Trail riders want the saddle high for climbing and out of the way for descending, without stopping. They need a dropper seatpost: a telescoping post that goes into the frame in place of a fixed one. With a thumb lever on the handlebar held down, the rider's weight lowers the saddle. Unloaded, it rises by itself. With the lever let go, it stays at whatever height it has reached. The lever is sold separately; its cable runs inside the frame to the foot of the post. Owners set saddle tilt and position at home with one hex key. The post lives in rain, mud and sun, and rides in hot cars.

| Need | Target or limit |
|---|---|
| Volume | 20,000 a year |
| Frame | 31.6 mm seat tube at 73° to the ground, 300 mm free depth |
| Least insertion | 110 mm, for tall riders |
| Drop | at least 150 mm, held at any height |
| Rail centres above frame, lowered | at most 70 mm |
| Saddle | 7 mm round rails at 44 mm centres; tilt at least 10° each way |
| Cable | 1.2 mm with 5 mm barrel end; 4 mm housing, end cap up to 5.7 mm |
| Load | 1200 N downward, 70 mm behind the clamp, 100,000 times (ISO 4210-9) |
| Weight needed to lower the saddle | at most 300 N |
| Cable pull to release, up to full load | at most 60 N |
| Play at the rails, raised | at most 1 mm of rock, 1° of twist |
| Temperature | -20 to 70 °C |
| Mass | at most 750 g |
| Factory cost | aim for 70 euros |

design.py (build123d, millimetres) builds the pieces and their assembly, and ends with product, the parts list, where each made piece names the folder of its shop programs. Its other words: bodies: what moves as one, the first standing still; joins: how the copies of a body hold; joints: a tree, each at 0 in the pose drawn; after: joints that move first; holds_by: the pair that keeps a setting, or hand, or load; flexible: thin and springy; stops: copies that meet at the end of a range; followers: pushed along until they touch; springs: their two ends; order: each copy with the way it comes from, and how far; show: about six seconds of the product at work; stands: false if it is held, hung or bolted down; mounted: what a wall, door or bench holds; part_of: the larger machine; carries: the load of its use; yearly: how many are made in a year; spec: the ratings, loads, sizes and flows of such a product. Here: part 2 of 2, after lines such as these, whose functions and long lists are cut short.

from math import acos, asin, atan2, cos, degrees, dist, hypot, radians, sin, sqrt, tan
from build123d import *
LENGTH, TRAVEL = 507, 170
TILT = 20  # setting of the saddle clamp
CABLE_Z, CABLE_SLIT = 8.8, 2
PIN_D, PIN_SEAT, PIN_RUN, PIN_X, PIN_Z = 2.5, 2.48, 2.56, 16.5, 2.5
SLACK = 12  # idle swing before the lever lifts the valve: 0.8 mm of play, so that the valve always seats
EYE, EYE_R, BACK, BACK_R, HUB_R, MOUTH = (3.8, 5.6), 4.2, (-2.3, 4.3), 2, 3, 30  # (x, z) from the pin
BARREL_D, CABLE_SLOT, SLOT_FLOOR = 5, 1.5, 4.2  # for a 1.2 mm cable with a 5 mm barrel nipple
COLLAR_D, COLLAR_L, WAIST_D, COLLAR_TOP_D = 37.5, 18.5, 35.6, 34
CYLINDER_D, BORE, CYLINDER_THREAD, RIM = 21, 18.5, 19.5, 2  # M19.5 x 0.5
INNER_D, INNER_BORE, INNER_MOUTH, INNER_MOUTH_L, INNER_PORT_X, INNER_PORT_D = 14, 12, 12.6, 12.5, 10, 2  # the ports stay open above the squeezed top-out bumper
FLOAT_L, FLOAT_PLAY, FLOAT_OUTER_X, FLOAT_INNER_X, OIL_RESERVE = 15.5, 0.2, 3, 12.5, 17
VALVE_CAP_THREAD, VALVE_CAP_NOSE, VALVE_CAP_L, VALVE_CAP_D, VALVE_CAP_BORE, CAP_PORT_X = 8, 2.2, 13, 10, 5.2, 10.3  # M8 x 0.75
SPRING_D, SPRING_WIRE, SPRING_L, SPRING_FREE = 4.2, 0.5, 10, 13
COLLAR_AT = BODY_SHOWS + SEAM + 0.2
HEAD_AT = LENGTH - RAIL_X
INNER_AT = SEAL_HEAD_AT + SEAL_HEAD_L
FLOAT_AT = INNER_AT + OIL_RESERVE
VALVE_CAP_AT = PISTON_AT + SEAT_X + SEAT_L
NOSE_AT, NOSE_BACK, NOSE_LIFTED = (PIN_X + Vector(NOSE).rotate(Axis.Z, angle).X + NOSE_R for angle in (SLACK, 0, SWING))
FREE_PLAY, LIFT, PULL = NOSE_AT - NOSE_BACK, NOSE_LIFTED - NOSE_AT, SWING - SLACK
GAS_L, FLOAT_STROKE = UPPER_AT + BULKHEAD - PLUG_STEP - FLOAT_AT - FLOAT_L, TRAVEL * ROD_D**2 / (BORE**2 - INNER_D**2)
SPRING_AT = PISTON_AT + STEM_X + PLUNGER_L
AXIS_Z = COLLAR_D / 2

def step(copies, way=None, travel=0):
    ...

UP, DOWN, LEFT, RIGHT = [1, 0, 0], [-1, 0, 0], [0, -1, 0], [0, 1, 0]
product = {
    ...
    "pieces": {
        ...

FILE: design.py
        "Guide bush": {"bought": "wrapped composite bush 8 x 10 x 8", "material": "mild steel strip with sintered bronze and PTFE lining", "finish": "tin-plated steel", "grams": 1.7},
    },

    "bodies": {
        "post": ["Lower tube-1"],
        "upper": ["Upper tube-1", "Lower bushing-1", "Key-1", "Key-2", "Head cap-1", "Cylinder-1", "Seal head-1", "Guide bush-1", "Rod seal-1",
                  "Seal retainer-1", "Top plug-1", "Cylinder O-ring-1", "Cylinder O-ring-2", "Top washer-1", "Top bolt-1",
                  "Inner tube-1", "Plug O-ring-1", "Charge ball-1", "Charge screw-1"],
        "float": ["Floating piston-1", "Outer float O-ring-1", "Inner float O-ring-1"],
        "clamp": ["Rail cradle-1", "Rail cradle-2", "Bolt jaw-1", "Nut jaw-1", "Clamp washer-1", "Clamp bolt-1", "Clamp nut-1"],
        "lever": ["Cable lever-1"],
        "push rod": ["Push rod-1"],
        "valve": ["Valve plunger-1"],
    },
    "joins": [["Pivot pin-1", "Actuator body-1", "press"], ["Guide bush-1", "Seal head-1", "press"], ["Seal retainer-1", "Seal head-1", "press"],
              ["Head cap-1", "Upper tube-1", "snap"], ["Lower bushing-1", "Upper tube-1", "snap"], ["Wiper ring-1", "Wiper-1", "snap"],
              ["Bumper-1", "Piston rod-1", "press"], ["Top-out bumper-1", "Piston rod-1", "press"], ["Valve seat-1", "Piston-1", "press"]],
    "joints": [
        {"name": "release", "type": "hinge", "on": "post", "moves": "lever", "at": [PIN_X, 0, AXIS_Z + PIN_Z], "axis": LEFT, "range": [-SLACK, PULL]},
        {"name": "push", "type": "slide", "on": "post", "moves": "push rod", "at": [NOSE_AT, 0, AXIS_Z], "axis": UP, "range": [-FREE_PLAY, LIFT]},
        {"name": "valve", "type": "slide", "on": "post", "moves": "valve", "at": [SPRING_AT, 0, AXIS_Z], "axis": UP, "range": [0, LIFT]},
        {"name": "drop", "type": "slide", "on": "post", "moves": "upper", "at": [COLLAR_AT, 0, AXIS_Z], "axis": DOWN, "range": [0, TRAVEL],
         "after": {"release": PULL}, "holds_by": ["Piston O-ring-1", "Inner tube-1"]},  # with the poppet they shut in the oil that holds it; the gas returns it
        {"name": "float", "type": "slide", "on": "upper", "moves": "float", "at": [FLOAT_AT, 0, AXIS_Z], "axis": UP, "range": [-OIL_RESERVE, GAS_L],
         "holds_by": "load"},  # moved by the oil that the rod displaces
        {"name": "tilt", "type": "hinge", "on": "upper", "moves": "clamp", "at": [HEAD_AT, 0, AXIS_Z], "axis": RIGHT,
         "holds_by": ["Rail cradle-1", "Upper tube-1"]},  # both cones, wedged in by the clamp bolt, which is slackened first
    ],
    # Gas pressure and the spring return plunger and push rod; the rod's weight takes the lever through the idle swing
    "followers": [{"joint": "push", "between": ["Push rod-1", "Cable lever-1"], "toward": -1},
                  {"joint": "valve", "between": ["Valve plunger-1", "Push rod-1"], "toward": -1}],
    "springs": [{"copy": "Valve spring-1", "from": ["valve", [SPRING_AT, 0, AXIS_Z]], "to": ["post", [SPRING_AT + SPRING_L, 0, AXIS_Z]]}],
    "stops": [{"joint": "drop", "at": 0, "between": ["Seal retainer-1", "Top-out bumper-1"]}, {"joint": "drop", "at": TRAVEL, "between": ["Seal head-1", "Bumper-1"]},
              {"joint": "valve", "at": 0, "between": ["Valve plunger-1", "Valve seat-1"]},
              {"joint": "float", "at": -OIL_RESERVE, "between": ["Floating piston-1", "Seal head-1"]}, {"joint": "float", "at": GAS_L, "between": ["Floating piston-1", "Top plug-1"]},
              {"joint": "release", "at": -SLACK, "between": ["Cable lever-1", "Actuator body-1"]}, {"joint": "release", "at": PULL, "between": ["Cable lever-1", "Actuator body-1"]}],
    # Rod, valve cap, top bolt and lock screws take threadlocker. Oil goes in under vacuum before the top plug, with the valve held open;
    # gas goes in through the top bolt's hole, and the charge screw is then tightened on its ball
    "order": [
        {"group": "piston", "steps": [
            step("Piston-1"), step("Stem O-ring-1", DOWN, 20), step("Rod O-ring-1", DOWN, 10), step("Valve seat-1", UP, 15), step("Piston O-ring-1", UP, 15), step("Glide ring-1", UP, 10),
            step("Valve plunger-1", UP, 30), step("Valve spring-1", UP, 10), step("Valve cap-1", UP, 20)]},
        {"group": "floating piston", "steps": [step("Floating piston-1"), step("Outer float O-ring-1", DOWN, 8), step("Inner float O-ring-1", UP, 8)]},
        {"group": "gland", "steps": [
            step("Seal head-1"), step("Guide bush-1", UP, 20), step("Rod seal-1", UP, 10), step("Seal retainer-1", UP, 5), step("Cylinder O-ring-1", UP, 12)]},
        {"group": "plug", "steps": [step("Top plug-1"), step("Cylinder O-ring-2", DOWN, 16), step("Plug O-ring-1", DOWN, 8), step("Charge ball-1", UP, 20), step("Charge screw-1", UP, 20)]},
        {"group": "actuator", "steps": [step("Actuator body-1"), step("Cable lever-1", [0, 0, 1], 25), step("Pivot pin-1", LEFT, 30)]},
        {"group": "cartridge", "steps": [
            step("Piston rod-1"), step("@gland", UP, 50), step("Top-out bumper-1", UP, 30), step("@piston", UP, 20), step("Inner tube-1", UP, 55),
            step("Cylinder-1", UP, 250), step("@floating piston", UP, 235), step("@plug", UP, 25), step("Bumper-1", DOWN, 20),
            step("Rod foot-1", DOWN, 15), step("Push rod-1", DOWN, 230), step("@actuator", DOWN, 30), step("Lock screw-1, Lock screw-2", LEFT, 25)]},
        {"group": "collar", "steps": [step("Collar-1"), step("Wiper-1", UP, 10), step("Wiper ring-1", UP, 5)]},
        step("Upper tube-1"), step("@collar", DOWN, 100), step("Upper bushing-1", DOWN, 95), step("Lower bushing-1", DOWN, 20),
        step("Key-1", LEFT, 10), step("Key-2", RIGHT, 10),
        step("Lower tube-1", DOWN, 90), step("@cartridge", DOWN, 450), step("Top washer-1", UP, 45), step("Top bolt-1", UP, 60), step("Head cap-1", UP, 10),
        step("Rail cradle-1", LEFT, 15), step("Rail cradle-2", RIGHT, 15), step("Nut jaw-1", RIGHT, 10), step("Clamp nut-1", RIGHT, 10),
        step("Bolt jaw-1", LEFT, 10), step("Clamp washer-1", LEFT, 10), step("Clamp bolt-1", LEFT, 70),
    ],
    "show": [{"move": {"release": PULL}, "seconds": 0.5}, {"move": {"drop": TRAVEL, "float": FLOAT_STROKE}, "seconds": 1.6}, {"move": {"release": 0}, "seconds": 0.5},
             {"move": {"release": PULL}, "seconds": 0.5}, {"move": {"drop": 0, "float": 0}, "seconds": 1.2}, {"move": {"release": 0}, "seconds": 0.5},
             {"move": {"tilt": TILT}, "seconds": 0.7}, {"move": {"tilt": 0}, "seconds": 0.7}],
    "carries": [{"on": ["Rail cradle-1", "Rail cradle-2"], "newtons": 1200, "way": [-cos(radians(TILT)), 0, -sin(radians(TILT))]}],
    "stands": False, "mounted": ["Lower tube-1"], "part_of": "bicycle",
    "spec": {
        "size": [LENGTH + 12, None, COLLAR_D], "grams": 650,
        "work": [{"drive": "release", "by": "finger", "out": "valve", "travel": LIFT, "newtons": 80}],  # a thumb lever and cable, sold apart, pull the lever
        "loads": [{"in": "Inner tube-1", "bar": 120},  # the rider on the dropped saddle
                  {"in": "Cylinder-1", "bar": 45},  # the gas, after a quick drop on a hot day
                  {"joint": "tilt", "newton_metres": 84},  # the rider 70 mm behind the clamp, as in ISO 4210-9
                  {"on": "Cable lever-1", "newtons": 300, "way": DOWN, "at": [PIN_X + EYE[0] - BARREL_D / 2, 0, AXIS_Z + CABLE_Z]}],  # a thumb's full force, through the cable
        "flows": [{"of": "oil", "bar": 120, "in": [VALVE_CAP_AT + VALVE_CAP_L + 5, 0, AXIS_Z], "out": [INNER_AT + INNER_PORT_X, 0, AXIS_Z + (BORE + INNER_D) / 4],
                   "open": {"release": PULL}, "shut": {"release": 0}, "bore": 1}],
    },
}
